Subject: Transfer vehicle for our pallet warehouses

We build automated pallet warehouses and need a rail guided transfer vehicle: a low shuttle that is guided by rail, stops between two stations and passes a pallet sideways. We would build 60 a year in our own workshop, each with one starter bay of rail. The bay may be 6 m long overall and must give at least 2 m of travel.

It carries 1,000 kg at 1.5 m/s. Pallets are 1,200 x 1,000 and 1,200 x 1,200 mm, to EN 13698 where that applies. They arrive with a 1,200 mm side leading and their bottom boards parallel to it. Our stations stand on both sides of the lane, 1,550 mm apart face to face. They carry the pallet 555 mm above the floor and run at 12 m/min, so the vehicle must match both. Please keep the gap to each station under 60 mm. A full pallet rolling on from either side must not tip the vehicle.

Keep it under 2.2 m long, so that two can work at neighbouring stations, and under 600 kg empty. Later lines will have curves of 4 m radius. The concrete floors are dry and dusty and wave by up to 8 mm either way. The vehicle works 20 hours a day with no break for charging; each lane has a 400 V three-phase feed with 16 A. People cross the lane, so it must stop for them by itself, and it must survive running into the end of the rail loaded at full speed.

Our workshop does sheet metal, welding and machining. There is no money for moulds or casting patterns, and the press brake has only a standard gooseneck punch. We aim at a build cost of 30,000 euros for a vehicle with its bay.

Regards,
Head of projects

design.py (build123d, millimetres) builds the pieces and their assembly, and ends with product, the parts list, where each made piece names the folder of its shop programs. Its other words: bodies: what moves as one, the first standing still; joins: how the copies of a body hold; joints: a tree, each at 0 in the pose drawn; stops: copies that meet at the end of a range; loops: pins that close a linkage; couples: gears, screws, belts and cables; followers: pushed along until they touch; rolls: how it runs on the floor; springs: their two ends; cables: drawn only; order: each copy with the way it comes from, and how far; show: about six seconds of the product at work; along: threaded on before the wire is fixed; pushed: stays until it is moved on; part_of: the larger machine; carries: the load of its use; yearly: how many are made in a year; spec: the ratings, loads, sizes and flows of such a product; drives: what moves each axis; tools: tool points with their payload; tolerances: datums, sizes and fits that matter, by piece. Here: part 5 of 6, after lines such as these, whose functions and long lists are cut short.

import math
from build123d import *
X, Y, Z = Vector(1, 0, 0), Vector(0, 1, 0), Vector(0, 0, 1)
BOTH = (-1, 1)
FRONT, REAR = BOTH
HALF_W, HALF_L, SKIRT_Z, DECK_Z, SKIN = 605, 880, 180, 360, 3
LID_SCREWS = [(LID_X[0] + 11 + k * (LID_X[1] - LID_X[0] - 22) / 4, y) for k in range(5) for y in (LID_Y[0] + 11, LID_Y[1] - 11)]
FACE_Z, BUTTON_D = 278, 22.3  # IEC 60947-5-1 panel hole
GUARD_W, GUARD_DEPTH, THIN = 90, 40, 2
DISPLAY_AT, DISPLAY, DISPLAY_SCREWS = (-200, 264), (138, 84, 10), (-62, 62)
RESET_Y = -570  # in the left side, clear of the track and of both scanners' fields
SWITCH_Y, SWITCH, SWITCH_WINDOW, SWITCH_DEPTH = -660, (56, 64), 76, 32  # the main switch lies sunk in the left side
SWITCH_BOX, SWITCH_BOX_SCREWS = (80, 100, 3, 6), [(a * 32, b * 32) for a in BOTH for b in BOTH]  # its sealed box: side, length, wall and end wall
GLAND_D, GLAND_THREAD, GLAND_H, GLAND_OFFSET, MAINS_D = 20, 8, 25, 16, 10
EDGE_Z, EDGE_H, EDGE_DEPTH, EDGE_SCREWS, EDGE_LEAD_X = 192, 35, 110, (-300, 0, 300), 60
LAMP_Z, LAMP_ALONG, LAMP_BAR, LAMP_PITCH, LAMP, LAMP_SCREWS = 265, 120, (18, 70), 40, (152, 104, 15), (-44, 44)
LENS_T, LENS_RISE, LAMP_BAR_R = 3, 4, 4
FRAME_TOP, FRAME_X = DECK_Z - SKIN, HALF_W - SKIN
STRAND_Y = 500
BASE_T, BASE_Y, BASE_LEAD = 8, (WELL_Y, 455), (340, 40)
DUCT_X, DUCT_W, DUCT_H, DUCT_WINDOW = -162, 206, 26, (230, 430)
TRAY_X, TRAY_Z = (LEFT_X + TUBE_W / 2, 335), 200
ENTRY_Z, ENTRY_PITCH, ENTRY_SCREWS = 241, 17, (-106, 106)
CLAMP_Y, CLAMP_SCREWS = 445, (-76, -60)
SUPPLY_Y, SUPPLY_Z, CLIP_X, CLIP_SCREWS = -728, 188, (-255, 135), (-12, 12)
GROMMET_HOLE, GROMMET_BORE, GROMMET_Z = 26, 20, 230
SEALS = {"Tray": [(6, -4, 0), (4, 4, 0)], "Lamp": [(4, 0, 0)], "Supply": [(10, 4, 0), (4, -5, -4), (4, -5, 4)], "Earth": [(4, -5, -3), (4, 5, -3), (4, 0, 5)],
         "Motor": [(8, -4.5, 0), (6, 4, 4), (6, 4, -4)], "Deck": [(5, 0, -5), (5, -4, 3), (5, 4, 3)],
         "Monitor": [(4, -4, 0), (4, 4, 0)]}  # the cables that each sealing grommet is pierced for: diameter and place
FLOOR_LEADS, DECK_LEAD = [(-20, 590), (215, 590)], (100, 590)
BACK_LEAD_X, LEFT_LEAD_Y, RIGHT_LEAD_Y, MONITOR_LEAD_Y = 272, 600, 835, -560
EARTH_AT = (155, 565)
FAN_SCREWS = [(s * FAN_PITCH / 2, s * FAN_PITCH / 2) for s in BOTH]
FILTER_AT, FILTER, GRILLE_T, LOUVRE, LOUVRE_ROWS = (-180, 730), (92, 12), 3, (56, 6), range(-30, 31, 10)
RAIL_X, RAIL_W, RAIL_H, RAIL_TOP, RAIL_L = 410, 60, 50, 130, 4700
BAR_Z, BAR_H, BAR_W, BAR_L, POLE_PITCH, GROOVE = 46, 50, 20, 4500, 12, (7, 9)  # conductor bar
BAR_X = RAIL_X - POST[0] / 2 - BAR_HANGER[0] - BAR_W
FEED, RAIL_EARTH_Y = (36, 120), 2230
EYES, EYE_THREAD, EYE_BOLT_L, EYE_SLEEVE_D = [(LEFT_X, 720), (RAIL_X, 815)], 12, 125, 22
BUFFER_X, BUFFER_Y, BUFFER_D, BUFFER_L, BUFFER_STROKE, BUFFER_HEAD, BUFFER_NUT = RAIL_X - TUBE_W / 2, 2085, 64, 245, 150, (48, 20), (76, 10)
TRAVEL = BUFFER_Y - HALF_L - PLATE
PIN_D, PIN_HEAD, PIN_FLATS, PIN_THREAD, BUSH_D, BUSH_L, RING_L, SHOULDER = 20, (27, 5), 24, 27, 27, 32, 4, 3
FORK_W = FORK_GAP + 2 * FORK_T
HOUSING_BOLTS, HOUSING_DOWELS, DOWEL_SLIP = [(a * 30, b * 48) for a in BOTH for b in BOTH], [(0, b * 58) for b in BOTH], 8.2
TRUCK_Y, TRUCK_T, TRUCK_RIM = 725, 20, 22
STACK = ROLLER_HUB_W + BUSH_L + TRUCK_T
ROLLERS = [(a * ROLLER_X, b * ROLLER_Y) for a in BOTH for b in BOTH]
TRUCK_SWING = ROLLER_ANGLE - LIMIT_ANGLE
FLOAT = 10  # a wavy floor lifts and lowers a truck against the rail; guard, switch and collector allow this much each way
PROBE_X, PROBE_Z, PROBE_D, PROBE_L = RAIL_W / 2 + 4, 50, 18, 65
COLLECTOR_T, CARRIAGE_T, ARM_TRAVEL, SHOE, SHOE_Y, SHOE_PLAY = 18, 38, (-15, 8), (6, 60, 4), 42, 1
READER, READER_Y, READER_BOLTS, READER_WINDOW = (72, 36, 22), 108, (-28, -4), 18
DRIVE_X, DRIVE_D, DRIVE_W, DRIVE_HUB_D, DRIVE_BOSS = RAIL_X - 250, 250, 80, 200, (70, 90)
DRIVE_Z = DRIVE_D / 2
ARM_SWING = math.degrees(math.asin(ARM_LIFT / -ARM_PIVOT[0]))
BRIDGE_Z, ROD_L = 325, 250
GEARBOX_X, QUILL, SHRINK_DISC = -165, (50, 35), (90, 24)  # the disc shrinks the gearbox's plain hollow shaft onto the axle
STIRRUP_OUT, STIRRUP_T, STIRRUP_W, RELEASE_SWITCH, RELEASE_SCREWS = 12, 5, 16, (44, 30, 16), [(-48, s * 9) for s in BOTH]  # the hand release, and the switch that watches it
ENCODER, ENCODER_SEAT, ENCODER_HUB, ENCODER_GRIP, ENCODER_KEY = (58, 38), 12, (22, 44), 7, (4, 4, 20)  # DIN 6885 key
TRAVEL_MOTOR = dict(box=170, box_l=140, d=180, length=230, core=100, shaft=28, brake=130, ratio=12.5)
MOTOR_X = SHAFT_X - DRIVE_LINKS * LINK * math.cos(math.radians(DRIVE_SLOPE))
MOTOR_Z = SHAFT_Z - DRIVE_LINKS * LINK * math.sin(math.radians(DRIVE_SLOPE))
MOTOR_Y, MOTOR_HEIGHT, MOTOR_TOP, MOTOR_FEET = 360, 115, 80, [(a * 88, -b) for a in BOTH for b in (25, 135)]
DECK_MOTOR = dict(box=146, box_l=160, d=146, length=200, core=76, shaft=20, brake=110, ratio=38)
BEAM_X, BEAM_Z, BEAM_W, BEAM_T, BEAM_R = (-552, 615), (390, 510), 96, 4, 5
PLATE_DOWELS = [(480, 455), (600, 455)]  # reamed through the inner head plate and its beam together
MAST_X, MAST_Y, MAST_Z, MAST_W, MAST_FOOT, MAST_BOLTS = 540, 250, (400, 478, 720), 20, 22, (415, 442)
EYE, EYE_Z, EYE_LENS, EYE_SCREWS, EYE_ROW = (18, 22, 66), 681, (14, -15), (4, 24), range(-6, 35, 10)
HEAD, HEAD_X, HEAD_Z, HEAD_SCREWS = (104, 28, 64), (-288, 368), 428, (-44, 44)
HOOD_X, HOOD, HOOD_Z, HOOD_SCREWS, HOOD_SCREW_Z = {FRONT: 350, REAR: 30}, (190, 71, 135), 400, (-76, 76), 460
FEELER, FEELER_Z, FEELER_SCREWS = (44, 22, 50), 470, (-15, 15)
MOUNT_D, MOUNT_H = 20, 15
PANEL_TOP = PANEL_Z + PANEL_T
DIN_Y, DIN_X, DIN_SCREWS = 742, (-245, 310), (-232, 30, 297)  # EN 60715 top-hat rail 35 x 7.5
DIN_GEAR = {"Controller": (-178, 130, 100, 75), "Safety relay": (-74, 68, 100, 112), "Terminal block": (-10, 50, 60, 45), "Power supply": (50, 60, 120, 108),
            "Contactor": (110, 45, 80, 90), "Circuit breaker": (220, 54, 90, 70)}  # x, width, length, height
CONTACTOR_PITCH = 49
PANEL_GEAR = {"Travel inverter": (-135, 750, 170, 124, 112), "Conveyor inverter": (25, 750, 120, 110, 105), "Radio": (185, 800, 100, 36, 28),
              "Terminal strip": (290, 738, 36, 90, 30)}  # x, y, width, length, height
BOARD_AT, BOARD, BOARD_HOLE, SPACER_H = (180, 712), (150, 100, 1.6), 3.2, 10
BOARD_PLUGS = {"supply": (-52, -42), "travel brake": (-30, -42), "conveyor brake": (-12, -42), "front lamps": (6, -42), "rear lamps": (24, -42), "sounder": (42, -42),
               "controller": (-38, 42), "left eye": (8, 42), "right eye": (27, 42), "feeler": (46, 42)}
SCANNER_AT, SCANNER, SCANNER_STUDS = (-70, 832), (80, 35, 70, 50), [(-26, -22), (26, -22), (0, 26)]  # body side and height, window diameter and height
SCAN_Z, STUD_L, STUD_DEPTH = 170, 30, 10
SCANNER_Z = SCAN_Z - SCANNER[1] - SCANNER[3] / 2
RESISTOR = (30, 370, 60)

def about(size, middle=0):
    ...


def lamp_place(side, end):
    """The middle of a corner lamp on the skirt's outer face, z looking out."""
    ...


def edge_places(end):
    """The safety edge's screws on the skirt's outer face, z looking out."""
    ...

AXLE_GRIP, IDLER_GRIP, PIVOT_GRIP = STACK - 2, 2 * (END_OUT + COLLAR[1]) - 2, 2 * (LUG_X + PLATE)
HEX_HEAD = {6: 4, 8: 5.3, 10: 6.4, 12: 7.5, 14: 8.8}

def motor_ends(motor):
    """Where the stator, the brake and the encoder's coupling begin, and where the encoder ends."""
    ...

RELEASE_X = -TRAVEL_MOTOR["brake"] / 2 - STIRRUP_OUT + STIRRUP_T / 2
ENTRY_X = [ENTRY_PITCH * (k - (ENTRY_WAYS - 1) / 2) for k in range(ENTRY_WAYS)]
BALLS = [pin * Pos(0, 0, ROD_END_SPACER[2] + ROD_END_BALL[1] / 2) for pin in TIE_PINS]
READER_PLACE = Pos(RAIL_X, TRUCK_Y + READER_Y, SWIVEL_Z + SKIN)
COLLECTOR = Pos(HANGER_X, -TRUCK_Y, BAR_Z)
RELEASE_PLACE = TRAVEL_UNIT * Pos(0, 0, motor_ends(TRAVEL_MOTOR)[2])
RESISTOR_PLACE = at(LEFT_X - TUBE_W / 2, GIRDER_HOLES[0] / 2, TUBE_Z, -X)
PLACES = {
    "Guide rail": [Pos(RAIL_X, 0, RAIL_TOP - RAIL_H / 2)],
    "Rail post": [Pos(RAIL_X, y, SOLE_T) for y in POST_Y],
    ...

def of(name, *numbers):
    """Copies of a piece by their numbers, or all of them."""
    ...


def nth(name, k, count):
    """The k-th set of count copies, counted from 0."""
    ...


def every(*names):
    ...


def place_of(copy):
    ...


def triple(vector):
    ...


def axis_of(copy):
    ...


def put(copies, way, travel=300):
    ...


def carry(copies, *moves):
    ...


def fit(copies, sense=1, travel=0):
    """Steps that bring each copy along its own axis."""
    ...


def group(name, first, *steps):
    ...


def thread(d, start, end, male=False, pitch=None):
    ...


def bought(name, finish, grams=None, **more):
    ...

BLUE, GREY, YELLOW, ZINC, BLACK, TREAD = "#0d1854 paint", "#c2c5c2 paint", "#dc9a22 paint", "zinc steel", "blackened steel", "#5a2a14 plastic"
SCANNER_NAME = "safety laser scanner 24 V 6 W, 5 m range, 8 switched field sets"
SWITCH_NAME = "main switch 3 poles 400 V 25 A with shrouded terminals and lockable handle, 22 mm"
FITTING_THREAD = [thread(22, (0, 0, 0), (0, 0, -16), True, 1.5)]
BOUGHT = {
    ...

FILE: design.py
    "Drive chain": bought("roller chain ISO 606 12B-1, straight plates, 40 links", BLACK, 980, material="steel"),
    "Photo eye": bought("retro-reflective photoelectric sensor 24 V", "black plastic", 25),
    "Reflector": bought("prism reflector in a holder", "#d2a832 plastic", 45),
    "Optical data head": bought("optical data transceiver 24 V 2 W", "black plastic", 220),
    "Pallet sensor": bought("diffuse photoelectric sensor 24 V", "black plastic", 60),
    "Signal lamp": bought("LED signal lamp module 24 V 3 W", "white plastic", 200, threads=[thread(4, (0, v, 0), (0, v, LAMP[2])) for v in LAMP_SCREWS]),
    "Emergency stop button": bought("emergency stop button 22 mm, two break contacts", "#8c1410 plastic", 70, threads=FITTING_THREAD),
    "Sounder": bought("panel sounder 22 mm, 24 V 0.5 W", "black plastic", 25, threads=FITTING_THREAD),
    "Aerial": bought("puck aerial 5 GHz, 22 mm", "black plastic", 45, threads=FITTING_THREAD),
    "Fitting nut": bought("ring nut M22 x 1.5", ZINC, threads=[thread(22, (0, 0, 0), (0, 0, 8), pitch=1.5)]),
    "Status display": bought("status display 24 V 3 W", "#d8c4b4 plastic", 180),
    "Safety edge": bought("foam safety bumper 1210 x 110 x 35 on an aluminium carrier, mitred, sensing at the corners", "black rubber", 1600,
                          threads=[thread(5, place.position, (place * Pos(0, 0, 10)).position) for place in edge_places(REAR)]),
    "Safety scanner": bought(SCANNER_NAME, "black plastic", 420, threads=[thread(5, (x, y, 0), (x, y, STUD_DEPTH + 2)) for x, y in SCANNER_STUDS]),
    "Scanner window": bought(SCANNER_NAME, "#3a0f0a plastic", 180),
    "Cable entry": bought("split cable entry frame with strain relief, 11 ways, IP54", "black plastic", 55),
    "Front cable entry": bought("split cable entry frame with strain relief, 8 ways and 3 blanks, IP54", "black plastic", 55),
    **{f"{use} grommet": bought("sealing grommet 26, IP65, pierced for " + ", ".join(str(d) for d, _, _ in ways), "black rubber", material="rubber EPDM") for use, ways in SEALS.items()},
    "Base grommet": bought(f"rubber grommet 20 x 26 for {BASE_T} mm", "black rubber", material="rubber EPDM"),
    "Air filter": bought("filter frame for fan 80, IP54", "black plastic", 25, threads=[thread(4, (x, y, 0), (x, y, FILTER[1] - 2)) for x, y in FAN_SCREWS]),
    "Filter mat": bought("filter mat G3, 80 x 12", "white fabric", 2, material="foam"),
    "Filter grille": bought("snap-on louvred grille for filter frame 80", "black plastic", material="ABS"),
    "Bay fan": bought("fan 80 x 25, 24 V 2 W", "black plastic", 85),
    "Braking resistor": bought("braking resistor 150 ohm 300 W with thermostat", "aluminium", 1100),
    "Rubber mount": bought("rubber-metal mount 20 x 15, M6", "black rubber", 16, threads=[thread(6, (0, 0, a), (0, 0, b)) for a, b in ((0, 7), (MOUNT_H, MOUNT_H - 7))]),
    "DIN rail": bought("top-hat rail EN 60715 35 x 7.5", ZINC, material="steel"),
    **{name: bought(kind + ", with rail clip", finish, grams) for name, kind, finish, grams in (
        ("Controller", "programmable controller 24 V 10 W", "dark grey plastic", 450),
        ("Safety relay", "configurable safety relay with 20 inputs, 8 outputs, speed monitor and bumper evaluation, 24 V 8 W", "yellow plastic", 420),
        ("Terminal block", "terminal block for earth and 24 V, with 2 A and 6.3 A fuses", "grey plastic", 120), ("Power supply", "power supply 400 V to 24 V 10 A", "aluminium", 900),
        ("Contactor", "contactor 3 poles 400 V 18 A, 24 V coil", "light grey plastic", 380), ("Circuit breaker", "circuit breaker 3 poles 16 A", "white plastic", 340))},
    "Main switch": bought(SWITCH_NAME, "grey plastic", 180, threads=[thread(22, (0, 0, 0), (0, 0, 16), pitch=1.5)]),
    "Switch handle": bought(SWITCH_NAME, "#8c1410 plastic", 45, threads=FITTING_THREAD),
    "Switch box": bought("insulating switch enclosure 80 x 80 x 100 with gasket, IP65", "light grey plastic", material="PC",
                         threads=[thread(4, (x, y, 0), (x, y, 12)) for x, y in SWITCH_BOX_SCREWS]
                         + [thread(GLAND_D, (x, 0, SWITCH_BOX[1]), (x, 0, SWITCH_BOX[1] - SWITCH_BOX[3]), pitch=1.5) for x in about(2 * GLAND_OFFSET)]),
    "Cable gland": bought("cable gland M20 x 1.5 with strain relief, IP68", "grey plastic", material="PA6", threads=[thread(GLAND_D, (0, 0, 0), (0, 0, -GLAND_THREAD), True, 1.5)]),
    "Slider sleeve": bought("spacer sleeve 8 x 6.2 x 8", ZINC, material="steel"),
    "Cable clamp": bought("cable clamp, 3 ways", "black plastic", 15, threads=[thread(4, (x, 0, 0), (x, 0, 14)) for x in CLAMP_SCREWS]),
    "Travel inverter": bought("inverter 400 V 2.2 kW 5.5 A with fan and safe torque off", "dark grey plastic", 1900),
    "Conveyor inverter": bought("inverter 400 V 0.75 kW 2.3 A with fan and safe torque off", "dark grey plastic", 1200),
    "Radio": bought("wireless network client 24 V 4 W", "grey plastic", 150),
    "Terminal strip": bought("two-tier terminal strip, 32 ways", "grey plastic", 110),
    "Board spacer": bought("hexagon spacer M3 x 10, male and female", "brass", threads=[thread(3, (0, 0, 0), (0, 0, -5), True), thread(3, (0, 0, SPACER_H), (0, 0, SPACER_H - 7))]),
}

TRAVEL_PARTS, DECK_PARTS = (every(*(f"{use} {part}" for part in ("gearbox", "gearbox output", "motor stator", "motor rotor"))) for use in ("Travel", "Conveyor"))
HUB_COPIES = every("Wheel hub", "Roller hub", "Idler sprocket")
TYRES = every("Wheel tyre", "Roller tyre")
WHEEL_NAMES, ROLLER_NAMES, IDLER_NAMES = [f"support wheel {k}" for k in range(1, 9)], [f"guide roller {k}" for k in range(1, 9)], ["near idler", "far idler"]
HUB_NAMES = WHEEL_NAMES + ROLLER_NAMES + IDLER_NAMES
CASTER_NAMES, STEERED_NAMES, TRUCK_NAMES, TIE_NAMES, BUFFER_NAMES = ([f"front {name}", f"rear {name}"] for name in ("left caster", "steered fork", "truck", "tie rod", "buffer"))
FORK_NAMES = CASTER_NAMES + STEERED_NAMES
SWIVEL_NAMES = FORK_NAMES + TRUCK_NAMES
HUB_CARRIERS = [name for name in FORK_NAMES for _ in BOTH] + [name for name in TRUCK_NAMES for _ in ROLLERS] + ["chassis"] * 2
INNER_RINGS, OUTER_RINGS = (every(f"Wheel bearing {part} ring", f"Hub bearing {part} ring") for part in ("inner", "outer"))
PIN_HUBS = [(2 * k, 2 * k + 1) for k in range(4)] + [(k,) for k in range(8, 18)]  # the hubs on each pin: twin wheels, rollers, idlers
SIDE_SPACERS = [nth("Spacer ring", 6 + k, 3) for k in range(4)] + [of("Spacer bush", k) for k in range(1, 9)] + [nth("Spacer bush", k, 2) for k in (4, 5)]
SHOES = every("Collector arms", "Shoe holder", "Carbon shoe")
FORK_PLATES = every("Fork plate", "Steered plate")
FORK_SIDES = [nth("Fork cheek", k, 2) + of("Foot guard", k + 1) for k in (0, 1)] + [nth("Steered cheek", k, 2) + nth("Foot guard", k + 1, 2) for k in (0, 1)]  # welded to each plate
TRUCK_RIDERS = every("Collector bracket", "Hanger bolt", "Current collector", "Collector washer", "Collector screw"), every("Code reader", "Reader screw")


def bearing(use, k):
    return of(f"{use} bearing inner ring", k) + of(f"{use} bearing outer ring", k)


def pin_parts(k):
    """What stands still on the k-th pin."""
    inside = [copy for i in PIN_HUBS[k] for copy in INNER_RINGS[2 * i:2 * i + 2] + of("Spacer ring", i + 1)]
    return [*inside, *SIDE_SPACERS[k], *of("Axle pin", k + 1), *of("Pin washer", k + 1), *of("Pin nut", k + 1)]


def swivel_parts(k):
    return nth("Swivel bearing inner ring", k, 2) + [f"{name}-{k + 1}" for name in ("Race spacer", "Swivel pin", "Swivel lock nut")]


def ball_parts(k, *fasteners):
    """What stands still on the k-th pin of the tie rods: the front truck's and its fork's, then the rear ones."""
    return of("Rod end spacer", k + 1) + of("Rod end ball", k + 1) + [f"{name}-{k // 2 + 1}" for name in fasteners]


BODIES = {
    "track": every("Guide rail", "Rail post", "Rail sole", "Rail screw", "Floor anchor", "Conductor bar", "Conductor", "Rail earth screw", "Bar hanger", "Conductor screw", "Code tape",
                   "Overtravel flag", "Flag screw", "Stop base", "Stop block", "Stop gusset", "Stop lug", "Stop anchor", "Stop screw", "Buffer", "Buffer nut"),
    **{name: [copy] for name, copy in zip(BUFFER_NAMES, of("Buffer rod"))},
    "swing arm": every("Arm cheek", "Arm tie", "Arm tail", "Pivot bush", "Spring seat", "Axle bearing housing", "Axle bearing bolt", "Torque arm", "Torque buffer", "Torque washer",
                       "Torque arm screw", "Torque arm nut", "Travel gearbox", "Travel motor stator", "Travel brake", "Travel encoder", "Release switch", "Release switch screw")
    + of("Brake screw", 1, 2, 3) + of("Encoder coupling", 1) + of("Encoder screw", 1, 2),
    "drive wheel": every("Drive hub", "Drive tyre", "Drive axle", "Axle key", "Axle spacer", "Axle bearing inner ring", "Travel gearbox output", "Shrink disc") + of("Bearing set screw", 1, 2),
    **{f"{use.lower()} rotor": every(f"{use} motor rotor", f"{use} brake disc") + of("Brake key", k) + of("Encoder key", k) + of("Encoder hub", k) + of("Encoder set screw", k)
       for k, use in enumerate(("Travel", "Conveyor"), 1)},
    "cross shaft": every("Cross shaft", "Head sprocket", "Shaft bearing inner ring", "Shaft key") + of("Drive sprocket", 1) + of("Pinion key", 1) + of("Sprocket set screw", 1, 2, 3)
    + of("Bearing set screw", 3, 4),
    "conveyor output": of("Conveyor gearbox output") + of("Drive sprocket", 2) + of("Pinion key", 2) + of("Sprocket set screw", 4),
    **{name: swivel_parts(k) + [FORK_PLATES[k], *FORK_SIDES[k]] + nth("Fork screw", k, 4) + pin_parts(k) + (ball_parts(2 * k - 3, "Lever screw", "Lever nut") if name in STEERED_NAMES else [])
       for k, name in enumerate(FORK_NAMES)},
    **{name: swivel_parts(k + 4) + of("Truck plate", k + 1) + nth("Truck screw", k, 4) + [c for i in range(4) for c in pin_parts(4 + 4 * k + i)] + TRUCK_RIDERS[k]
       + of("Roller guard", k + 1) + nth("Roller guard screw", k, 2) + of("Switch bracket", k + 1) + nth("Switch bracket screw", k, 2) + of("Overtravel switch", k + 1)
       + nth("Switch nut", k, 2) + ball_parts(2 * k, "Rod end screw") for k, name in enumerate(TRUCK_NAMES)},
    **{name: of("Tie rod", k + 1) + nth("Tie rod nut", k, 2) + nth("Rod end", k, 2) for k, name in enumerate(TIE_NAMES)},
    "collector float": of("Collector carriage"),
    "collector spring": SHOES,
    **{name: [HUB_COPIES[k], *TYRES[k:k + 1], *OUTER_RINGS[2 * k:2 * k + 2]] for k, name in enumerate(HUB_NAMES)},
}
BODIES = {"chassis": [copy for copy in every(*PLACES) if not any(copy in body for body in BODIES.values())], **BODIES}


def pairs(some, others, how):
    return [[a, b, how] for a, b in zip(some, others, strict=True)]


def each(some, other, how):
    return [[a, other, how] for a in some]


JOINS = [  # welds are MIG fillets, stitched on the sheet but for the bays' seams
    *[join for k in (1, 2) for join in each(every("Girder") + [f"{name}-{k}" for name in ("Nose girder", "Truck girder", "Nose top")] + of("Caster pad", k, k + 2)
                                            + nth("Deck lug", k - 1, 2) + of("Cable duct"), f"Cross member-{k}", "weld")],
    *each(of("Pivot lug"), "Cross member-1", "weld"),
    *pairs(of("Striker", 1, 2) + of("Truck pad"), of("Truck girder") * 2, "weld"), *pairs(of("Striker"), every("Front skirt", "Rear skirt") * 2, "weld"),
    *pairs(of("Eye sleeve"), [f"{name}-{k}" for k in (1, 2) for name in ("Nose girder", "Truck girder")], "weld"), ["Switch well-1", "Front skirt-1", "weld"],
    *pairs(of("Cover ledge") + every("Front tray", "Rear tray"), of("Nose top") * 2, "weld"),
    *pairs(of("Lid rivet nut"), [top for top in of("Nose top") for _ in LID_SCREWS], "crimp"), *pairs(of("Lid gasket"), of("Nose top"), "glue"),
    *pairs(of("Rivet nut M5"), [sheet for sheet in every("Near beam", "Far beam", "Front tray", "Rear tray") for _ in BOTH], "crimp"),
    *pairs(of("Rivet nut M4"), ["Front tray-1"] * 2 + ["Rear tray-1"] * 2, "crimp"),
    *each(of("Girder", 2, 3), "Spring bridge-1", "weld"), *each(of("Girder", 3, 4), "Motor base-1", "weld"),
    *[join for k, end in ((1, "Front"), (2, "Rear")) for join in each([f"Cross member-{k}", f"Nose girder-{k}", f"{end} skirt-1"], f"{end} tray-1", "weld")
      + each([f"Cross member-{k}", f"Nose girder-{k}", f"Nose top-{k}"], f"{end} skirt-1", "weld")],
    *each(of("Arm cheek"), "Arm tie-1", "weld"), *each(of("Arm cheek") + of("Spring seat"), "Arm tail-1", "weld"), ["Torque arm-1", "Arm cheek-1", "weld"],
    *[join for sides, plate in zip(FORK_SIDES, FORK_PLATES) for join in each(sides, plate, "weld")],
    *pairs(of("Strip channel"), every("Near beam", "Far beam"), "weld"),
    *[join for k in (0, 1) for join in each(nth("Stop gusset", k, 2) + of("Stop block", k + 1), f"Stop base-{k + 1}", "weld")
      + each(nth("Stop gusset", k, 2) + of("Stop lug", k + 1), f"Stop block-{k + 1}", "weld")],
    *pairs(OUTER_RINGS, [hub for hub in HUB_COPIES for _ in BOTH], "press"),
    *pairs(of("Swivel bearing outer ring"), [housing for housing in of("Swivel housing") for _ in BOTH], "press"),
    *pairs(of("Housing dowel"), [pad for pad in every("Caster pad", "Truck pad") for _ in HOUSING_DOWELS], "press"),
    *pairs(of("Plate dowel"), [plate for plate in of("Head plate", 1, 3) for _ in PLATE_DOWELS], "press"),
    *pairs(of("Pivot bush"), of("Arm cheek"), "press"), ["Drive axle-1", "Drive hub-1", "press"],
    *each(every(*DIN_GEAR), "DIN rail-1", "clamp"), *each(of("Bar hanger"), "Conductor bar-1", "clamp"), ["Shrink disc-1", "Travel gearbox output-1", "clamp"],
    ["Travel gearbox output-1", "Drive axle-1", "clamp"], *pairs(of("Filter grille"), of("Air filter"), "snap"),
    *each(of("Cover grip"), "Centre cover-1", "snap"), *pairs(of("Deck grommet"), of("Nose top"), "snap"),
    *each(of("Tray grommet", 1) + of("Lamp grommet", 1) + every("Earth grommet", "Supply grommet", "Monitor grommet"), "Front tray-1", "snap"),
    *each(of("Tray grommet", 2, 3, 4) + of("Lamp grommet", 2) + of("Motor grommet"), "Rear tray-1", "snap"),
    ["Code tape-1", "Guide rail-1", "glue"],
]


def hinge(name, carrier, copy, moves=None, **more):
    return {"name": name, "type": "hinge", "on": carrier, "moves": moves or name, "at": triple(place_of(copy).position), "axis": triple(abs(v) for v in axis_of(copy)), **more}


def slide(name, carrier, copy, span, way=None, **more):
    return {"name": name, "type": "slide", "on": carrier, "moves": name, "at": triple(place_of(copy).position), "axis": triple(way or axis_of(copy)), "range": span, **more}


JOINTS = [
    {"name": "travel", "type": "slide", "on": "chassis", "moves": "track", "at": [RAIL_X, 0, RAIL_TOP - RAIL_H / 2], "axis": [0, -1, 0], "range": [-TRAVEL, TRAVEL]},
    # The travel ends where a striker touches a buffer; an overrun goes on by the buffer's stroke
    *[slide(name, "track", copy, [0, BUFFER_STROKE], holds_by="load") for name, copy in zip(BUFFER_NAMES, of("Buffer rod"))],
    # Below 0 the wheel follows a dip in the floor. With the brake's hand release locked on, a dead vehicle can be pushed, but not driven
    hinge("suspension", "chassis", "Pivot bush-1", "swing arm", range=[-ARM_SWING, ARM_SWING]),
    hinge("drive wheel", "swing arm", "Drive axle-1"),
    hinge("travel rotor", "swing arm", "Travel motor rotor-1"),
    hinge("conveyor", "chassis", "Cross shaft-1", "cross shaft"),
    hinge("conveyor output", "chassis", "Conveyor gearbox output-1"),
    hinge("conveyor rotor", "chassis", "Conveyor motor rotor-1"),
    # Only the rail steers the trucks; they steer the forks beside the rail, and the left casters follow. In the tightest curve, of 3.4 m radius, the trucks stand at 12 degrees.
    *[hinge(name, "chassis", f"Swivel housing-{k + 1}", **({"range": [-TRUCK_SWING, TRUCK_SWING]} if "truck" in name else {})) for k, name in enumerate(SWIVEL_NAMES)],
    *[hinge(name, truck, f"Rod end ball-{2 * k + 1}") for k, (name, truck) in enumerate(zip(TIE_NAMES, TRUCK_NAMES))],
    slide("collector float", "front truck", "Collector carriage-1", [-FLOAT, FLOAT]),
    slide("collector spring", "collector float", "Collector arms-1", list(ARM_TRAVEL), X),
    *[hinge(*three) for three in zip(HUB_NAMES, HUB_CARRIERS, HUB_COPIES)],
]

LOOPS = [{"between": [name, fork], "at": triple(ball.position), "axis": [0, 0, 1]} for name, fork, ball in zip(TIE_NAMES, STEERED_NAMES, BALLS[1::2])]

STOPS = [
    *[{"joint": "travel", "at": end * TRAVEL, "between": [f"Striker-{k + 2}", f"Buffer rod-{k}"]} for k, end in enumerate(BOTH, 1)],
    *[{"joint": name, "at": end, "between": [f"Buffer rod-{k}", f"Buffer-{k}"]} for k, name in enumerate(BUFFER_NAMES, 1) for end in (0, BUFFER_STROKE)],
    {"joint": "suspension", "at": ARM_SWING, "between": ["Spring seat-1", "Rod stop nut-1"]},
    {"joint": "suspension", "at": -ARM_SWING, "between": ["Arm tail-1", "Rod stop nut-3"]},
    *[{"joint": name, "at": s * TRUCK_SWING, "between": [f"Pin nut-{4 * k + nut}", f"Limit pin-{k + 1}"]} for k, name in enumerate(TRUCK_NAMES) for s, nut in ((1, 7), (-1, 8))],
    *[{"joint": "collector float", "at": s * FLOAT, "between": ["Collector carriage-1", "Current collector-1"]} for s in BOTH],
    *[{"joint": "collector spring", "at": end, "between": ["Collector arms-1", "Collector carriage-1"]} for end in ARM_TRAVEL],
]

COUPLES = [
    {"follows": "travel rotor", "drive": "drive wheel", "ratio": TRAVEL_MOTOR["ratio"], "between": ["Travel motor rotor-1", "Travel gearbox output-1"], "unit": True},
    {"follows": "conveyor output", "drive": "conveyor", "between": ["Drive sprocket-2", "Drive sprocket-1"], "belt": "Drive chain-1"},
    {"follows": "conveyor rotor", "drive": "conveyor output", "ratio": DECK_MOTOR["ratio"], "between": ["Conveyor motor rotor-1", "Conveyor gearbox output-1"], "unit": True},
    *[{"follows": name, "drive": "conveyor", "between": [f"Idler sprocket-{k}", f"Head sprocket-{k}"], "belt": f"Carrying chain-{k}"} for k, name in enumerate(IDLER_NAMES, 1)],
    *[{"follows": name, "drive": "travel", "between": [tyre_copy, "Guide rail-1"], "friction": True} for name, tyre_copy in zip(ROLLER_NAMES, of("Roller tyre"))],
]


# ---- Order of assembly ----

def hub_steps(k):
    axis, (low, high) = axis_of(HUB_COPIES[k]), ([INNER_RINGS[i], OUTER_RINGS[i]] for i in (2 * k, 2 * k + 1))
    return group(HUB_NAMES[k], [HUB_COPIES[k], *TYRES[k:k + 1]], put(low, -axis, 20), put(of("Spacer ring", k + 1), axis, 60), put(high, axis, 20))


def pin_steps(pin, k, length):
    return fit([pin], -1, length + PIN_THREAD + 5) + fit(of("Pin washer", k + 1)) + fit(of("Pin nut", k + 1))


def swivel_steps(k):
    return (group(SWIVEL_NAMES[k] + " swivel", of("Swivel housing", k + 1), put(bearing("Swivel", 2 * k + 1), -Z, 20), put(of("Race spacer", k + 1), Z, 50),
                  put(bearing("Swivel", 2 * k + 2), Z, 40), put(of("Swivel pin", k + 1), -Z, 80), put(of("Swivel lock nut", k + 1), Z, 20))
            + fit(nth("Housing dowel", k, 2)) + put([f"@{SWIVEL_NAMES[k]} swivel"], -Z) + fit(nth("Housing screw", k, 4)))


def wheel_steps(k):
    """A steered fork rises to the free end of its tie rod."""
    tie = [k - 1] if FORK_NAMES[k] in STEERED_NAMES else []
    return (group(f"fork {k + 1}", [FORK_PLATES[k]], put(FORK_SIDES[k], -Z, 20), *(put(of("Rod end spacer", 2 * i), Z, 10) for i in tie))
            + put([f"@fork {k + 1}"], -Z, 200) + fit(nth("Fork screw", k, 4))
            + sum((fit(of("Lever screw", i)) + carry(of("Lever nut", i), Z * 20, -X * 40, -Z * 250) for i in tie), [])
            + sum((hub_steps(i) + put(["@" + HUB_NAMES[i]], -Z, 200) for i in PIN_HUBS[k]), []) + put(SIDE_SPACERS[k], -Z, 100) + pin_steps(f"Axle pin-{k + 1}", k, FORK_W))


def tie_steps(k):
    """A tie rod is set to length on the bench."""
    return group(TIE_NAMES[k], of("Tie rod", k + 1), fit(nth("Tie rod nut", k, 2), -1),
                 *(put(of("Rod end", i) + of("Rod end ball", i), -axis_of(f"Tie rod nut-{i}"), 20) for i in (2 * k + 1, 2 * k + 2)))


def truck_steps(k, riders):
    rollers = [(i, *PIN_HUBS[i]) for i in range(4 + 4 * k, 8 + 4 * k)]
    return (sum((hub_steps(hub) for _, hub in rollers), []) + tie_steps(k)
            + group(TRUCK_NAMES[k], of("Truck plate", k + 1),
                    *(put(SIDE_SPACERS[i], -Z, 40) + put(["@" + HUB_NAMES[hub]], -Z, 60) + pin_steps(f"Axle pin-{i + 1}", i, STACK) for i, hub in rollers),
                    put(of("Roller guard", k + 1), BOTH[k] * Y, 100), fit(nth("Roller guard screw", k, 2)), riders,
                    put(of("Switch bracket", k + 1), -Z, 120), fit(nth("Switch bracket screw", k, 2)), fit(of("Overtravel switch", k + 1)), fit(nth("Switch nut", k, 2), travel=45),
                    put(of("Rod end spacer", 2 * k + 1), Z, 40), put(["@" + TIE_NAMES[k]], Z, 40), fit(of("Rod end screw", k + 1)))
            + put(["@" + TRUCK_NAMES[k]], -Z) + fit(nth("Truck screw", k, 4)))


def strand_steps(k):
    """A strand is built on the bench, all but its outer head plate."""
    end, name = BOTH[k], ("near", "far")[k]
    out, risers = end * Y, (2 * k, 2 * k + 1)
    steps = sum((group(f"riser {i + 1}", of("Riser", i + 1), put(of("Riser foot", i + 1), -Z, 20), fit(nth("Riser screw", i, 2)), put(of("Return slider", i + 1), Z, 20),
                       fit(nth("Slider sleeve", i, 2)), put(nth("Slider washer", i, 2), Z, 10), fit(nth("Slider screw", i, 2)))
                 + group(f"take-up {i + 1}", of("Jack bolt", i + 1), put(of("Jack nut", i + 1), -X, 50), put(of("Take-up block", i + 1), -X, 50)) for i in risers), []) + hub_steps(16 + k)
    steps += group(f"{name} bearing plate", of("Head plate", 2 * k + 1), put(of("Shaft bearing housing", k + 1) + of("Shaft bearing inner ring", k + 1), out, 40),
                   fit(nth("Lock washer", k, 2)), fit(nth("Shaft bearing bolt", k, 2)))
    return steps + group(
        f"{name} strand", of(f"{name.title()} beam"), put(of("Strip channel", k + 1), Z, 30), put(of("Wear strip", k + 1), Z, 40), fit(nth("Strip screw", k, 2)),
        put(nth("Guide bracket", k, 2), out, 30), fit(nth("Bracket bolt", k, 2)), carry(nth("Bracket nut", k, 2), -out * 22, -Z * 120),
        put(nth("Beam tie", k, 2), -Z, 120), put([f"@riser {risers[0] + 1}"], -Z, 100), put([f"@riser {risers[1] + 1}"], -Z, 100),
        put(of("Idler plate", 2 * k + 1), -out, 30), put([f"@{name} bearing plate"], -out, 50), put(of("Idler plate", 2 * k + 2), out, 30), put(of("Guide end bracket", 2 * k + 1), out, 30),
        fit(of("Plate bolt", *range(10 * k + 1, 10 * k + 9))), fit(nth("Plate dowel", k, 2), -1), fit(of("Tie bolt", 2 * k + 1)),
        put(["@" + IDLER_NAMES[k]], -X, 160), put(SIDE_SPACERS[12 + k], -X, 120), fit(nth("Take-up collar", k, 2)),
        pin_steps(f"Idler pin-{k + 1}", 12 + k, IDLER_GRIP), *(put([f"@take-up {i + 1}"], axis_of(f"Take-up block-{i + 1}"), 90) for i in risers),
        fit(nth("Take-up block screw", k, 4)), put(of("Pallet sensor", k + 1), -out, 30), fit(nth("Pallet sensor screw", k, 2)),
        fit(nth("Rivet nut M5", k, 2)), put(nth("Hood pillar", k, 2), -out, 90), put(of("Sensor hood", k + 1), -out, 90), fit(nth("Hood screw", k, 2)))


def head_steps(k):
    """Sprocket, outer plate and chain close a strand on the cross shaft."""
    out = BOTH[k] * Y
    return (put(nth("Foot washer", k, 4), Z, 20) + fit(nth("Foot bolt", k, 4)) + fit(of("Shaft key", k + 1), travel=60) + put(of("Head sprocket", k + 1), out, 100)
            + fit(of("Sprocket set screw", k + 1), travel=25) + put(of("Head plate", 2 * k + 2), out, 120) + put(of("Guide end bracket", 2 * k + 2), out, 40)
            + fit(of("Plate bolt", 10 * k + 9, 10 * k + 10)) + fit(of("Tie bolt", 2 * k + 2)) + fit(of("Bearing set screw", k + 3), travel=70)
            + [{"put": of("Carrying chain", k + 1), "in_place": "threaded"}]
            + put(of("End cap", k + 1), -X, 70) + put(of(("Head cap", "Far head cap")[k]), X, 120) + fit(nth("Cap screw", k, 8)))


def motor_steps(k, use):
    """The brake and the encoder go on a geared motor's tail."""
    back = -axis_of(f"{use} brake-1")
    return (fit(of("Brake key", k + 1)) + put(every(f"{use} brake", f"{use} brake disc"), back, 100) + fit(nth("Brake screw", k, 3))
            + fit(of("Encoder key", k + 1)) + put(of(f"{use} encoder") + of("Encoder hub", k + 1) + of("Encoder coupling", k + 1), back, 60) + fit(nth("Encoder screw", k, 2)) + fit(of("Encoder set screw", k + 1)))


def stop_steps(k):
    out = BOTH[k] * Y
    return (group(f"end stop {k + 1}", of("Stop base", k + 1), put(of("Stop block", k + 1), Z, 20), put(nth("Stop gusset", k, 2), Z, 350), put(of("Stop lug", k + 1), -out, 20))
            + put([f"@end stop {k + 1}"], out, 100) + fit(nth("Stop screw", k, 2)) + fit(nth("Stop anchor", k, 4))
            + put(of("Buffer", k + 1) + of("Buffer rod", k + 1), out, 500) + fit(nth("Buffer nut", k, 2), travel=280))


def scanner_steps(k):
    name = ("front scanner", "rear scanner")[k]
    return (group(name, of("Safety scanner", k + 1) + of("Scanner window", k + 1), fit(nth("Levelling stud", k, 3)), fit(nth("Levelling nut", 2 * k, 3), -1),
                  put(of("Scanner bracket", k + 1), -Z, 30), fit(nth("Levelling nut", 2 * k + 1, 3)))
            + fit(nth("Rivet nut M5", k + 2, 2)) + put(["@" + name], -Z, 150) + fit(nth("Scanner screw", k, 2)))


def bay_steps(k):
    end, inward = BOTH[k], -BOTH[k] * Y
    lamps = (2 * k + 1, 2 * k + 2)
    return (sum((carry([f"{name}-{i}"], axis_of(f"Lamp lens-{i}") * -8, -Z * 350) for name in ("Lamp lens", "Signal lamp") for i in lamps), []) + fit(nth("Lamp screw", k, 4))
            + put(of("Safety edge", k + 1), -inward, 150) + fit(nth("Edge screw", k, 5)) + scanner_steps(k)
            + carry(nth("Rivet nut M4", k, 2), end * Y * 150, X * 20, Z * 200)
            + carry(of(("Front cable entry", "Cable entry")[k]), end * Y * 170, X * 30, Z * 200) + carry(nth("Entry screw", k, 2), end * Y * 150, X * 20, Z * 200)
            + put(nth("Rubber mount", k, 4), Z, 200) + fit(nth("Mount screw", k, 4)))


ORDER = [
    {"put": ["Cross member-1"]}, *put(of("Pivot lug"), Y), *put(of("Girder"), Y), *put(of("Cross member", 2), Y), *put(every("Nose girder", "Truck girder"), Z),
    *put(of("Eye sleeve"), Z), *put(of("Striker", 1, 2), Z), *put(every("Caster pad", "Truck pad", "Cable duct"), -Z), *put(every("Deck lug", "Spring bridge", "Motor base"), Z),
    *put(every("Front tray", "Rear tray"), -Z), *put(of("Front skirt"), -Y, 500), *put(of("Rear skirt"), Y, 500), *put(of("Switch well"), -Z), *put(of("Nose top"), Z),
    *fit(of("Striker", 3, 4)), *put(of("Cover ledge", 1), Y, 50), *put(of("Cover ledge", 2), -Y, 50),
    *fit(of("Lid rivet nut")), *put(of("Lid gasket"), Z, 20), *put(of("Lifting eye"), Z, EYE_BOLT_L + 10), *fit(of("Eye nut"), travel=100),
    *fit(every(*(f"{use} grommet" for use in (*SEALS, "Base"))), travel=20), *bay_steps(0), *bay_steps(1),
    *put(of("Air filter", 1), X, 20), *carry(of("Bay fan"), -X * 20, Y * 150, Z * 200), *carry(of("Fan screw"), -X * 40, Y * 150, Z * 200),
    *put(of("Air filter", 2), -Z), *put(of("Filter screw"), Z, 200),
    *put(of("Supply clip"), -Z), *put(of("Clip screw"), Z, 200), *fit(of("Earth stud")), *carry(of("Earth nut", 1), Z * 20, -Y * 150, Z * 200), *carry(of("Earth nut", 2), Z * 20, Y * 150, Z * 200),
    *carry(of("Braking resistor"), -X * 20, Z * 150), *fit(of("Resistor screw")),
    *fit(of("Button guard")), *fit(every("Emergency stop button", "Sounder", "Aerial", "Reset button"), travel=90), *fit(of("Fitting nut", 1, 2, 3, 4), travel=45),
    *carry(of("Fitting nut", 5), X * 140, -Z * 200), *fit(of("Status display")), *fit(of("Display screw")),
    *fit(of("Switch handle"), travel=60), *carry(of("Main switch"), X * 30, -Z * 200),
    *group("switch box", of("Switch box"), fit(of("Cable gland"))), *carry(["@switch box"], X * 70, -Z * 200), *fit(of("Switch box screw")), *carry(of("Cable clamp"), Z * 40, -Y * 60, Z * 120), *fit(of("Clamp screw")),

    *group("control panel", of("Control panel"), put(of("DIN rail"), Z, 20), fit(of("DIN rail screw")), put(every(*DIN_GEAR), X, 600)),
    *group("drive panel", of("Drive panel"), put(every(*PANEL_GEAR, "Board spacer"), Z, 20), fit(of("Gear screw")), put(of("Interface board"), Z, 20), fit(of("Board screw"))),
    *put(["@control panel"], Z), *put(["@drive panel"], Z), *fit(of("Panel screw")),
    *carry(of("Filter mat", 1), X * 16, -Z * 200), *carry(of("Filter grille", 1), X * 16, -Z * 200), *fit(of("Filter mat", 2), travel=100), *fit(of("Filter grille", 2), travel=100),

    *group("swing arm", of("Arm tail"), put(of("Spring seat"), Z, 20), put(of("Arm cheek"), -Z, 200), put(of("Arm tie"), Z, 100), put(of("Torque arm"), -X, 20), fit(of("Pivot bush"))),
    *group("travel gearmotor", TRAVEL_PARTS, fit(of("Shrink disc"))),
    *group("axle", of("Drive axle"), fit(of("Axle key"))),
    *group("travel drive", ["@swing arm"], put(every("Drive hub", "Drive tyre"), -Z), put(["@axle"], X, 400), fit(of("Axle spacer"), travel=210),
           *(fit(of("Axle bearing housing", k) + of("Axle bearing inner ring", k), travel=200) for k in (1, 2)), fit(of("Axle bearing bolt")), fit(of("Bearing set screw", 1, 2)),
           put(["@travel gearmotor"], -X, 140), put(of("Torque buffer"), -Y, 60), fit(of("Torque washer")), fit(of("Torque arm screw")), fit(of("Torque arm nut")),
           motor_steps(0, "Travel"), put(of("Release switch"), -X, 80), fit(of("Release switch screw"))),
    *put(of("Spring rod"), Z, ROD_L + 20), *put(of("Rod lock nut", 1, 2), -Z, ROD_L), *put(of("Rod lock nut", 3, 4), -Z, ROD_L), *put(of("Spring adjuster"), -Z, ROD_L),
    *put(of("Rod stop nut", 1, 2), -Z, 130), *put(of("Preload spring"), -Z, ROD_L), *put(["@travel drive"], -Z), *fit(of("Pivot pin"), -1, 200), *fit(of("Pin nut", 15)),
    *put(of("Rod stop nut", 3, 4), -Z, 50),

    *[step for k in range(6) for step in swivel_steps(k)], *put(of("Limit pin"), -Z, 100),
    *truck_steps(0, put(of("Collector bracket"), Z, 30) + fit(of("Hanger bolt")) + put(every("Current collector", "Collector carriage") + SHOES, -Z, 150) + fit(of("Collector washer")) + fit(of("Collector screw"))),
    *truck_steps(1, put(of("Code reader"), Z, 30) + fit(of("Reader screw"))), *[step for k in range(4) for step in wheel_steps(k)],

    *group("left cover", of("Left cover"), put(of("Handle"), Z, 20), fit(of("Grip screw", 3, 4))), *put(["@left cover"], Z, 50), *put(every("Centre cover", "Right cover"), Z, 50),
    *fit(of("Cover grip")),
    *put(of("Side panel", 1), -X, 50), *put(of("Side panel", 2), X, 50), *fit(of("Cover screw")),

    *strand_steps(1), *put(["@far strand"], Z),
    *group("cross shaft", of("Cross shaft"), fit(of("Pinion key", 1)), put(of("Drive sprocket", 1), Y, 200), fit(of("Sprocket set screw", 3), travel=25)),
    *put(["@cross shaft"], -Y), *head_steps(1),
    *group("conveyor drive", DECK_PARTS, fit(of("Pinion key", 2)), put(of("Drive sprocket", 2), Y, 70), fit(of("Sprocket set screw", 4), travel=25), motor_steps(1, "Conveyor")),
    *put(["@conveyor drive"], Z), *fit(of("Motor bolt")), *fit(of("Motor washer")), *fit(of("Motor nut")), {"put": of("Drive chain"), "in_place": "threaded"},
    *put(of("Guard pillar"), -Y, 60), *put(of("Chain guard"), -Y, 1050), *fit(of("Guard screw")), *put(of("Sprocket cowl"), Z, 200), *fit(of("Cowl screw")),
    *strand_steps(0), *carry(["@near strand"], -Y * 130, Z * 300), *head_steps(0),
    *[step for k in (1, 2) for step in group(f"lid {k}", of("Bay lid", k), put(of("Lid knob", k), Z, 20), fit(of("Grip screw", k))) + carry([f"@lid {k}"], Z * 10, BOTH[k - 1] * Y * 300)],
    *put(of("Lid screw"), Z, 300), *put(of("Optical data head"), -Y, 100), *fit(of("Data head screw")),
    *fit(of("Beam cover")), *fit(of("Beam cover screw")), *put(of("Sensor post", 1, 2), -Y, 50),
    *put(of("Sensor post", 3, 4), Y, 50), *fit(of("Post screw")),
    *put(every("Near guide", "Far guide"), Z, 100), *fit(of("Guide screw")),
    *fit(of("Photo eye")), *fit(of("Photo eye screw")), *put(of("Reflector"), Z, 100), *fit(of("Reflector screw")),

    *group("rail", of("Guide rail"), put(of("Rail post"), -Z, 20), put(of("Rail sole"), -Z, 20), fit(of("Rail screw")), fit(of("Floor anchor")), put(of("Bar hanger"), -X, 30), fit(of("Conductor screw")),
           put(every("Conductor bar", "Conductor"), Y, BAR_L), fit(of("Rail earth screw")), put(of("Code tape"), Z, 20), put(of("Overtravel flag"), X, 60), fit(of("Flag screw"))),
    *put(["@rail"], Y, RAIL_L / 2 + HALF_L + 100), *stop_steps(0), *stop_steps(1),
]

# ---- Cables ----

def cable(d, finish, *corners, body="chassis", riding=0):
    """A cable through these corners, bent at four diameters; its first corners ride on the body named."""
    points = [Vector(p) for p in corners]
    ways = [(b - a).normalized() for a, b in zip(points, points[1:])]
    stations = [(0, points[0], ways[0])]
    for k, (a, b) in enumerate(zip(ways, ways[1:]), 1):
        lead = 4 * d * math.tan(math.radians(a.get_angle(b)) / 2)
        stations += [(k, points[k] - a * lead, a), (k, points[k] + b * lead, b)]
    stations.append((len(ways), points[-1], ways[-1]))
    kept = [s for s, before in zip(stations, [None, *stations]) if not before or (s[1] - before[1]).dot(s[2]) > 1]
    return {"d": d, "finish": finish, "through": [[body if k < riding else "chassis", triple(p), triple(way)] for k, p, way in kept]}


def lead(point, way, length):
    """The corners of a cable that leaves a terminal, or passes a grommet, straight."""
    return [Vector(point), Vector(point) + way * length]


def into(point, way, length):
    return lead(point, way, length)[::-1]


def din(name, dx, z, length, side=1):
    """From a terminal on the inner (1) or outer (-1) side of a device on the top-hat rail."""
    x, _, depth, _ = DIN_GEAR[name]
    return lead((x + dx, side * depth / 2 - DIN_Y, z), side * Y, length)


def gear(name, dx, z, length, side=-1):
    """From a terminal on the inner (-1) or outer (1) side of a device on the drive panel."""
    x, y, _, depth, _ = PANEL_GEAR[name]
    return lead((x + dx, y + side * depth / 2, z), side * Y, length)


def strip(way, z, dx=0):
    """Up from one way of the terminal strip."""
    x, y, _, depth, high = PANEL_GEAR["Terminal strip"]
    return [(x + dx, y - depth / 2 + 10 * way, height) for height in (PANEL_TOP + high, z)]


def plug(name, z):
    """Up from a plug of the interface board."""
    return [(BOARD_AT[0] + BOARD_PLUGS[name][0], BOARD_AT[1] + BOARD_PLUGS[name][1], height) for height in (PANEL_TOP + SPACER_H + BOARD[2] + 7, z)]


def lane(k, *ys):
    """Along one way of the duct and its entry frames."""
    return [(DUCT_X + ENTRY_X[k], y, ENTRY_Z) for y in ys]


def upright(point, z0, z1, end=REAR):
    return [(point[0], end * point[1], z) for z in (z0, z1)]


def pierce(copy, way, outside, inside):
    """Through one way of a sealing grommet, from this far outside its bay to this far inside."""
    _, x, y = SEALS[copy.split()[0]][way]
    return [(place_of(copy) * Pos(x, y, z)).position for z in (outside, -inside)]


def lamp_lead(side, end, *way):
    """From a corner lamp's back to the inside of its bay."""
    back = (lamp_place(side, end) * Pos(side * end * 30, GROMMET_Z - LAMP_Z, -SKIN - LENS_T - LAMP[2])).position
    return lead(back, -Plane(lamp_place(side, end)).z_dir, 30) + [(430, back.Y - end * 26, GROMMET_Z)] * (side > 0) + pierce(*way)


def scanner_lead(end):
    x, y, z = SCANNER_AT[0] + SCANNER[0] / 2, end * SCANNER_AT[1], SCANNER_Z + SCANNER[1] / 2
    return lead((x, y, z), X, 30) + [(-15, end * 750, z), (-24, end * 660, 166)] + pierce(f"Tray grommet-{1 + (end == REAR)}", 0, 34, 35)


def edge_lead(end):
    return lead((EDGE_LEAD_X, end * HALF_L, EDGE_Z), -end * Y, 60) + [(EDGE_LEAD_X, end * 770, 176)] + pierce(f"Tray grommet-{1 + (end == REAR)}", 1, 24, 25)


def probe_lead(end):
    """From an overtravel switch up behind its bracket and over the tie rod, with slack for its truck."""
    x = RAIL_X + PROBE_X + PROBE_L - 6
    return [(x, end * TRUCK_Y, PROBE_Z + PROBE_D / 2), (x, end * TRUCK_Y, 125), (x + 12, end * 690, 150), (x + 12, end * 660, 215), (470, end * 610, 215), (365, end * 600, 215),
            (345, end * 590, 160), (270, end * 575, 160)]


def feeler_lead(end, inside):
    x, y = HOOD_X[end], end * (STRAND_Y - BEAM_W / 2 - FEELER[1] / 2)
    return [(x, y, FEELER_Z - FEELER[2] / 2), (x, y, 383), *pierce(f"Deck grommet-{1 + (end == REAR)}", 0, 23, inside)]


def eye_lead(side):
    x, y, face = side * MAST_X, STRAND_Y + MAST_Y - 9, STRAND_Y + BEAM_W / 2 + 4
    return [(x, y, EYE_Z - EYE[2] / 2), (x, y, 570), (x - side * 16, y, 520), (x - side * 16, y, 452), (x - side * 16, 594, 452), (side * 370, 585, 440), (side * 300, face, 398),
            (DECK_LEAD[0] + side * 70, face, 398), *pierce("Deck grommet-2", 1 + (side > 0), 38, 30)]


def head_lead(k):
    x, y, side = HEAD_X[k], -STRAND_Y - BEAM_W / 2 - 8, BOTH[k]
    return [(x, y, HEAD_Z - HEAD[2] / 2), (x, y, 372), (x - side * 40, y + 30, 368), (DECK_LEAD[0] + side * 130, y + 30, 368),
            (DECK_LEAD[0] + side * 60, -DECK_LEAD[1] - 3, 368), *pierce("Deck grommet-1", 2 - k, 30, 38 + 9 * side)]


def fitting_lead(x, end, length):
    return lead((x, end * (HALF_L - 34 + THIN * (x == 0)), FACE_Z), -end * Y, length)


POWER, SHIELDED, SIGNAL, DATA, EARTH = "black rubber", "#e0701c plastic", "grey plastic", "#6a3d8f plastic", "#9ab820 plastic"
CORES = {248: "#5a3a22 plastic", 258: "black plastic", 268: "grey plastic"}
TRAVEL_X = [DRIVE_X + GEARBOX_X + z for z in motor_ends(TRAVEL_MOTOR)]
SWITCH_BACK, GLAND_END = (SWITCH_DEPTH + length - FRAME_X for length in (SWITCH[1], SWITCH_BOX[1] + GLAND_H))
DECK_Y = [MOTOR_Y + z for z in motor_ends(DECK_MOTOR)]
PICK_UP = COLLECTOR.position + Vector(COLLECTOR_T, 0, -12)


def deck_motor_run(way):
    """From the motor well's grommet to the rear bay."""
    _, dx, dz = SEALS["Motor"][way]
    return [(BASE_LEAD[0] + dx, BASE_LEAD[1] + dz, GROMMET_Z + dz), (BASE_LEAD[0] + dx, 200, GROMMET_Z + dz), *pierce("Motor grommet-1", way, 85, 50)]


# Rails: 400 V three-phase and earth, 9 A, from the end feed and the conductor bar through collector, main switch and 16 A breaker (4 x 2.5 mm2);
#   24 V 10 A from the power supply (1.5 mm2), of which 5 A are used, fused in the terminal block; the brakes' 24 V, 2 A, passes the safety relay.
# Travel motor, 4.8 A and 8.2 A at peak: travel inverter, orange 4 x 2.5, which limits the torque to what the tyre grips; braking resistor: that inverter, orange.
# Travel encoder and code reader: the travel inverter's two position inputs, violet; the inverter passes the encoder on to the safety relay, violet.
# Conveyor motor, 1.9 A and 3 A at peak: conveyor inverter, orange 4 x 1.5; its encoder: that inverter, violet.
# Both brakes, the lamps and the sounder: outputs of the interface board: its inputs; the board: controller, grey 12 cores.
# Stop buttons, safety edges, scanners and overtravel switches: two inputs each of the safety relay, the rear ones through the terminal strip, grey 25 cores.
#   The relay reads speed and direction from the encoder and switches the scanners' fields to suit: 2 m ahead at full speed, 0.2 m at the creep of 0.3 m/s, none astern.
#   The vehicle creeps where a warning field sees a person, a station or an end stop. A protective field stops it by safe torque off and the brakes until the field is clear.
#   A stop button, an edge, an overtravel switch or overspeed also opens both contactors, until the reset button is pressed; after an overtravel it may only creep back.
# Release switch and the braking resistor's thermostat: one break contact and one input of the safety relay each, grey 2 cores; with reset and contactor feedback, all 20 are used.
#   While the travel brake is released by hand, both contactors stay open and the torque off. A hot resistor opens them too, which takes the link voltage off a failed chopper.
# Front pallet sensor, data heads and display: controller; fan: terminal strip; inverters and radio: the controller's bus, violet.
# Earth: end feed to the rail; each contact of the twin earth shoe by its own lead to the chassis stud, and on to both panels; the motors through their cables.
# Plugs and the ties along posts, beams and trays are left off
CABLES = [
    # 400 V
    cable(MAINS_D, POWER, *lead(PICK_UP - Y * 3, -X, 88), (PICK_UP.X - 88, SUPPLY_Y, SUPPLY_Z), (-345, SUPPLY_Y, SUPPLY_Z),
          *into((SWITCH_BACK, SWITCH_Y - GLAND_OFFSET, FACE_Z), X, GLAND_END + 35 - SWITCH_BACK), body="collector float", riding=1),
    cable(MAINS_D, POWER, *lead((SWITCH_BACK, SWITCH_Y + GLAND_OFFSET, FACE_Z), X, GLAND_END + 25 - SWITCH_BACK), *pierce("Supply grommet-1", 0, 85, 90), (-100, -630, 212), (120, -630, 212), *din("Circuit breaker", 14, 240, 70)[::-1]),
    *[cable(3.4, colour, *din(a, da, z, 20, side), *din("Contactor", db, z, 20, side)[::-1]) for z, colour in CORES.items()
      for a, da, db, side in (("Circuit breaker", 0, CONTACTOR_PITCH, -1), ("Contactor", CONTACTOR_PITCH, 12, 1))],
    cable(6, POWER, *din("Circuit breaker", -15, 234, 40), *din("Power supply", 15, 234, 28)[::-1]),
    cable(10, POWER, *din("Contactor", -10, 272, 65), (-165, -620, 286), *lane(3, -595, 600), *gear("Travel inverter", -60, 241, 35)[::-1]),
    cable(7, POWER, *gear("Travel inverter", 45, 300, 30, 1), *gear("Conveyor inverter", -40, 300, 37, 1)[::-1]),
    cable(10, SHIELDED, *lead((TRAVEL_X[0] - 105, TRAVEL_MOTOR["d"] / 2 + 45, DRIVE_Z), Y, 90), *lane(2, 340, 575), *gear("Travel inverter", -76, 262, 35)[::-1], body="swing arm", riding=1),
    cable(8, SHIELDED, *lead((BASE_LEAD[0] - 4.5, DECK_Y[0] - 125, MOTOR_Z), -Y, DECK_Y[0] - 125 - BASE_LEAD[1]), *deck_motor_run(0), (235, 625, 250),
          *gear("Conveyor inverter", 45, 250, 60)[::-1]),
    cable(6, SHIELDED, *lead((RESISTOR_PLACE * Pos(RESISTOR[1] / 2, -18, 18)).position, Y, 300), (-370, 400, GROMMET_Z + 4), *pierce("Tray grommet-4", 0, 80, 35), (-240, 620, 300),
          *gear("Travel inverter", -70, 300, 30)[::-1]),
    # Earth
    cable(4, EARTH, *upright((BAR_X - FEED[0] / 2, RAIL_EARTH_Y), BAR_Z + BAR_H / 2, 160), *upright((RAIL_X, RAIL_EARTH_Y), 160, RAIL_TOP + HEX_HEAD[6]), body="track", riding=4),
    *[cable(4, EARTH, *lead(PICK_UP + Y * (9 + 8 * k), -X, 65 - 20 * k), *pierce("Earth grommet-1", k, 50, 45 - 12 * k), *ends, body="collector float", riding=1)
      for k, ends in enumerate((upright(EARTH_AT, 245, TRAY_Z + 16, FRONT), into((EARTH_AT[0] + 3, -EARTH_AT[1], TRAY_Z + 12), X, 30)))],
    cable(4, EARTH, *din("Terminal block", 18, 230, 85), (110, -EARTH_AT[1], TRAY_Z + 12), (EARTH_AT[0] - 3, -EARTH_AT[1], TRAY_Z + 12)),
    cable(4, EARTH, *gear("Conveyor inverter", 25, 230, 85), *upright(EARTH_AT, 240, TRAY_Z + 16)),
    # Brakes and encoders
    cable(6, POWER, *lead((TRAVEL_X[1] - 42, TRAVEL_MOTOR["brake"] / 2, DRIVE_Z), Y, 80), (-260, 250, 190), *lane(1, 330, 560), (-215, 590, 325), (110, 650, 325), *plug("travel brake", 325)[::-1],
          body="swing arm", riding=1),
    cable(6, DATA, *lead((TRAVEL_X[3] + 18, ENCODER[0] / 2, DRIVE_Z), Y, 170), (-255, 285, 185), *lane(0, 350, 560), (-235, 590, 312), *gear("Travel inverter", -55, 312, 35)[::-1], body="swing arm", riding=1),
    cable(6, POWER, *lead((MOTOR_X - DECK_MOTOR["brake"] / 2, DECK_Y[1] - 25, MOTOR_Z), -X, 38), (BASE_LEAD[0] + 4, BASE_LEAD[1] + 4, 355), *deck_motor_run(1), (250, 620, 280),
          *plug("conveyor brake", 280)[::-1]),
    cable(6, DATA, *lead((MOTOR_X - ENCODER[0] / 2, DECK_Y[3] + 18, MOTOR_Z), -X, 55), (BASE_LEAD[0] + 4, BASE_LEAD[1] - 4, 340), *deck_motor_run(2), (255, 630, 266),
          *gear("Conveyor inverter", 30, 266, 50)[::-1]),
    cable(6, DATA, *din("Safety relay", -10, 241, 30), *lane(8, -590, 620), *gear("Travel inverter", 42, 241, 30)[::-1]),
    cable(6, DATA, *lead(READER_PLACE.position + Vector(-READER[0] / 2, 0, READER[2] / 2), -X, 80), (240, 790, 184), (215, 660, 150), *pierce("Tray grommet-3", 0, 50, 50),
          (150, 545, 250), (0, 550, 225), (-62, 565, 225), *gear("Travel inverter", 73, 230, 45)[::-1], body="rear truck", riding=1),
    cable(4, SIGNAL, *lead((RELEASE_PLACE * Pos(RELEASE_X - 10, 0, -RELEASE_SWITCH[2] / 2)).position, -Y, 40), (-430, -260, 200), (-375, -440, 226), *pierce("Monitor grommet-1", 1, 70, 30),
          (-200, -590, 330), *din("Safety relay", -4, 312, 55)[::-1], body="swing arm", riding=1),
    cable(4, SIGNAL, *lead((RESISTOR_PLACE * Pos(-RESISTOR[1] / 2, 0, 18)).position, -Y, 50), (-358, -450, 240), *pierce("Monitor grommet-1", 0, 68, 18),
          (-215, -590, 338), *din("Safety relay", -13, 312, 45)[::-1]),
    # 24 V and signals from bay to bay
    *[cable(d, SIGNAL, *din("Power supply", dx, z, 25, -1), *din("Terminal block", dx, z, 55, -1)[::-1]) for d, dx, z in ((4, -10, 232), (4, 10, 244))],
    cable(5, SIGNAL, *din("Terminal block", -18, 244, 45, -1), *din("Safety relay", -2, 244, 25, -1)[::-1]),
    cable(5, SIGNAL, *din("Safety relay", -2, 262, 25, -1), *din("Controller", 52, 262, 25, -1)[::-1]),
    *[cable(4, SIGNAL, *din("Safety relay", 24, z, 25), *din("Contactor", dx, z, 35)[::-1]) for dx, z in ((0, 290), (CONTACTOR_PITCH, 284))],
    cable(6, SIGNAL, *din("Terminal block", -6, 240, 80), *lane(10, -565, 565), (-40, 625, 295), *plug("supply", 295)[::-1]),
    cable(5, SIGNAL, *din("Terminal block", -18, 246, 70), *lane(9, -575, 570), (-60, 610, 308), *plug("front lamps", 308)[::-1]),
    cable(7, SIGNAL, *din("Safety relay", -20, 250, 40), *lane(7, -590, 565), (-100, 605, 342), (250, 660, 342), *strip(1, 342)[::-1]),
    cable(5, SIGNAL, *din("Safety relay", -28, 236, 25), *lane(6, -610, 620), *gear("Travel inverter", 15, 241, 25)[::-1]),
    cable(5, SIGNAL, *gear("Travel inverter", 70, 280, 25), *gear("Conveyor inverter", -45, 280, 32)[::-1]),
    cable(6, DATA, *din("Controller", -1, 241, 30), *lane(4, -620, 620), *gear("Travel inverter", -20, 241, 30)[::-1]),
    cable(6, DATA, *gear("Travel inverter", 55, 262, 30), *gear("Conveyor inverter", -30, 262, 37)[::-1]),
    cable(6, DATA, *gear("Conveyor inverter", 45, 236, 45, 1), *gear("Radio", -35, 236, 32, 1)[::-1]),
    cable(7, SIGNAL, *din("Controller", 30, 241, 30), *lane(5, -620, 580), (-135, 630, 346), (60, 680, 346), *plug("controller", 346)[::-1]),
    cable(4, SIGNAL, *lead((PANEL_GEAR["Radio"][0] + 50, PANEL_GEAR["Radio"][1] - 12, 240), X, 20), (255, 788, 280), *strip(8, 280, -6)[::-1]),
    # Front end
    cable(5, SIGNAL, *fitting_lead(0, FRONT, 30), (-10, -760, 310), (-20, -660, 310), *din("Safety relay", 4, 300, 32)[::-1]),
    cable(4, SIGNAL, *lead((34 - HALF_W, RESET_Y, FACE_Z), X, 90), *pierce("Supply grommet-1", 1, 80, 22), (-240, -600, 312), *din("Safety relay", -24, 305, 40)[::-1]),
    cable(6, SIGNAL, *scanner_lead(FRONT), (-40, -630, 274), *din("Safety relay", 24, 274, 30)[::-1]),
    cable(4, SIGNAL, *edge_lead(FRONT), (-30, -630, 262), *din("Safety relay", 24, 262, 30)[::-1]),
    cable(4, SIGNAL, *probe_lead(FRONT), *pierce("Earth grommet-1", 2, 30, 140), (0, -650, 342), *din("Safety relay", 14, 312, 30)[::-1], body="front truck", riding=4),
    cable(6, DATA, *lead((DISPLAY_AT[0], -HALF_L, DISPLAY_AT[1]), Y, HALF_L - DIN_Y - 50)),
    cable(4, SIGNAL, *lamp_lead(-1, FRONT, "Supply grommet-1", 2, 20, 24), (-230, -630, 258), (-60, -630, 258), *din("Terminal block", 4, 246, 45)[::-1]),
    cable(4, SIGNAL, *lamp_lead(1, FRONT, "Lamp grommet-1", 0, 30, 45), (150, -RIGHT_LEAD_Y, 238), *din("Terminal block", 0, 238, 63, -1)[::-1]),
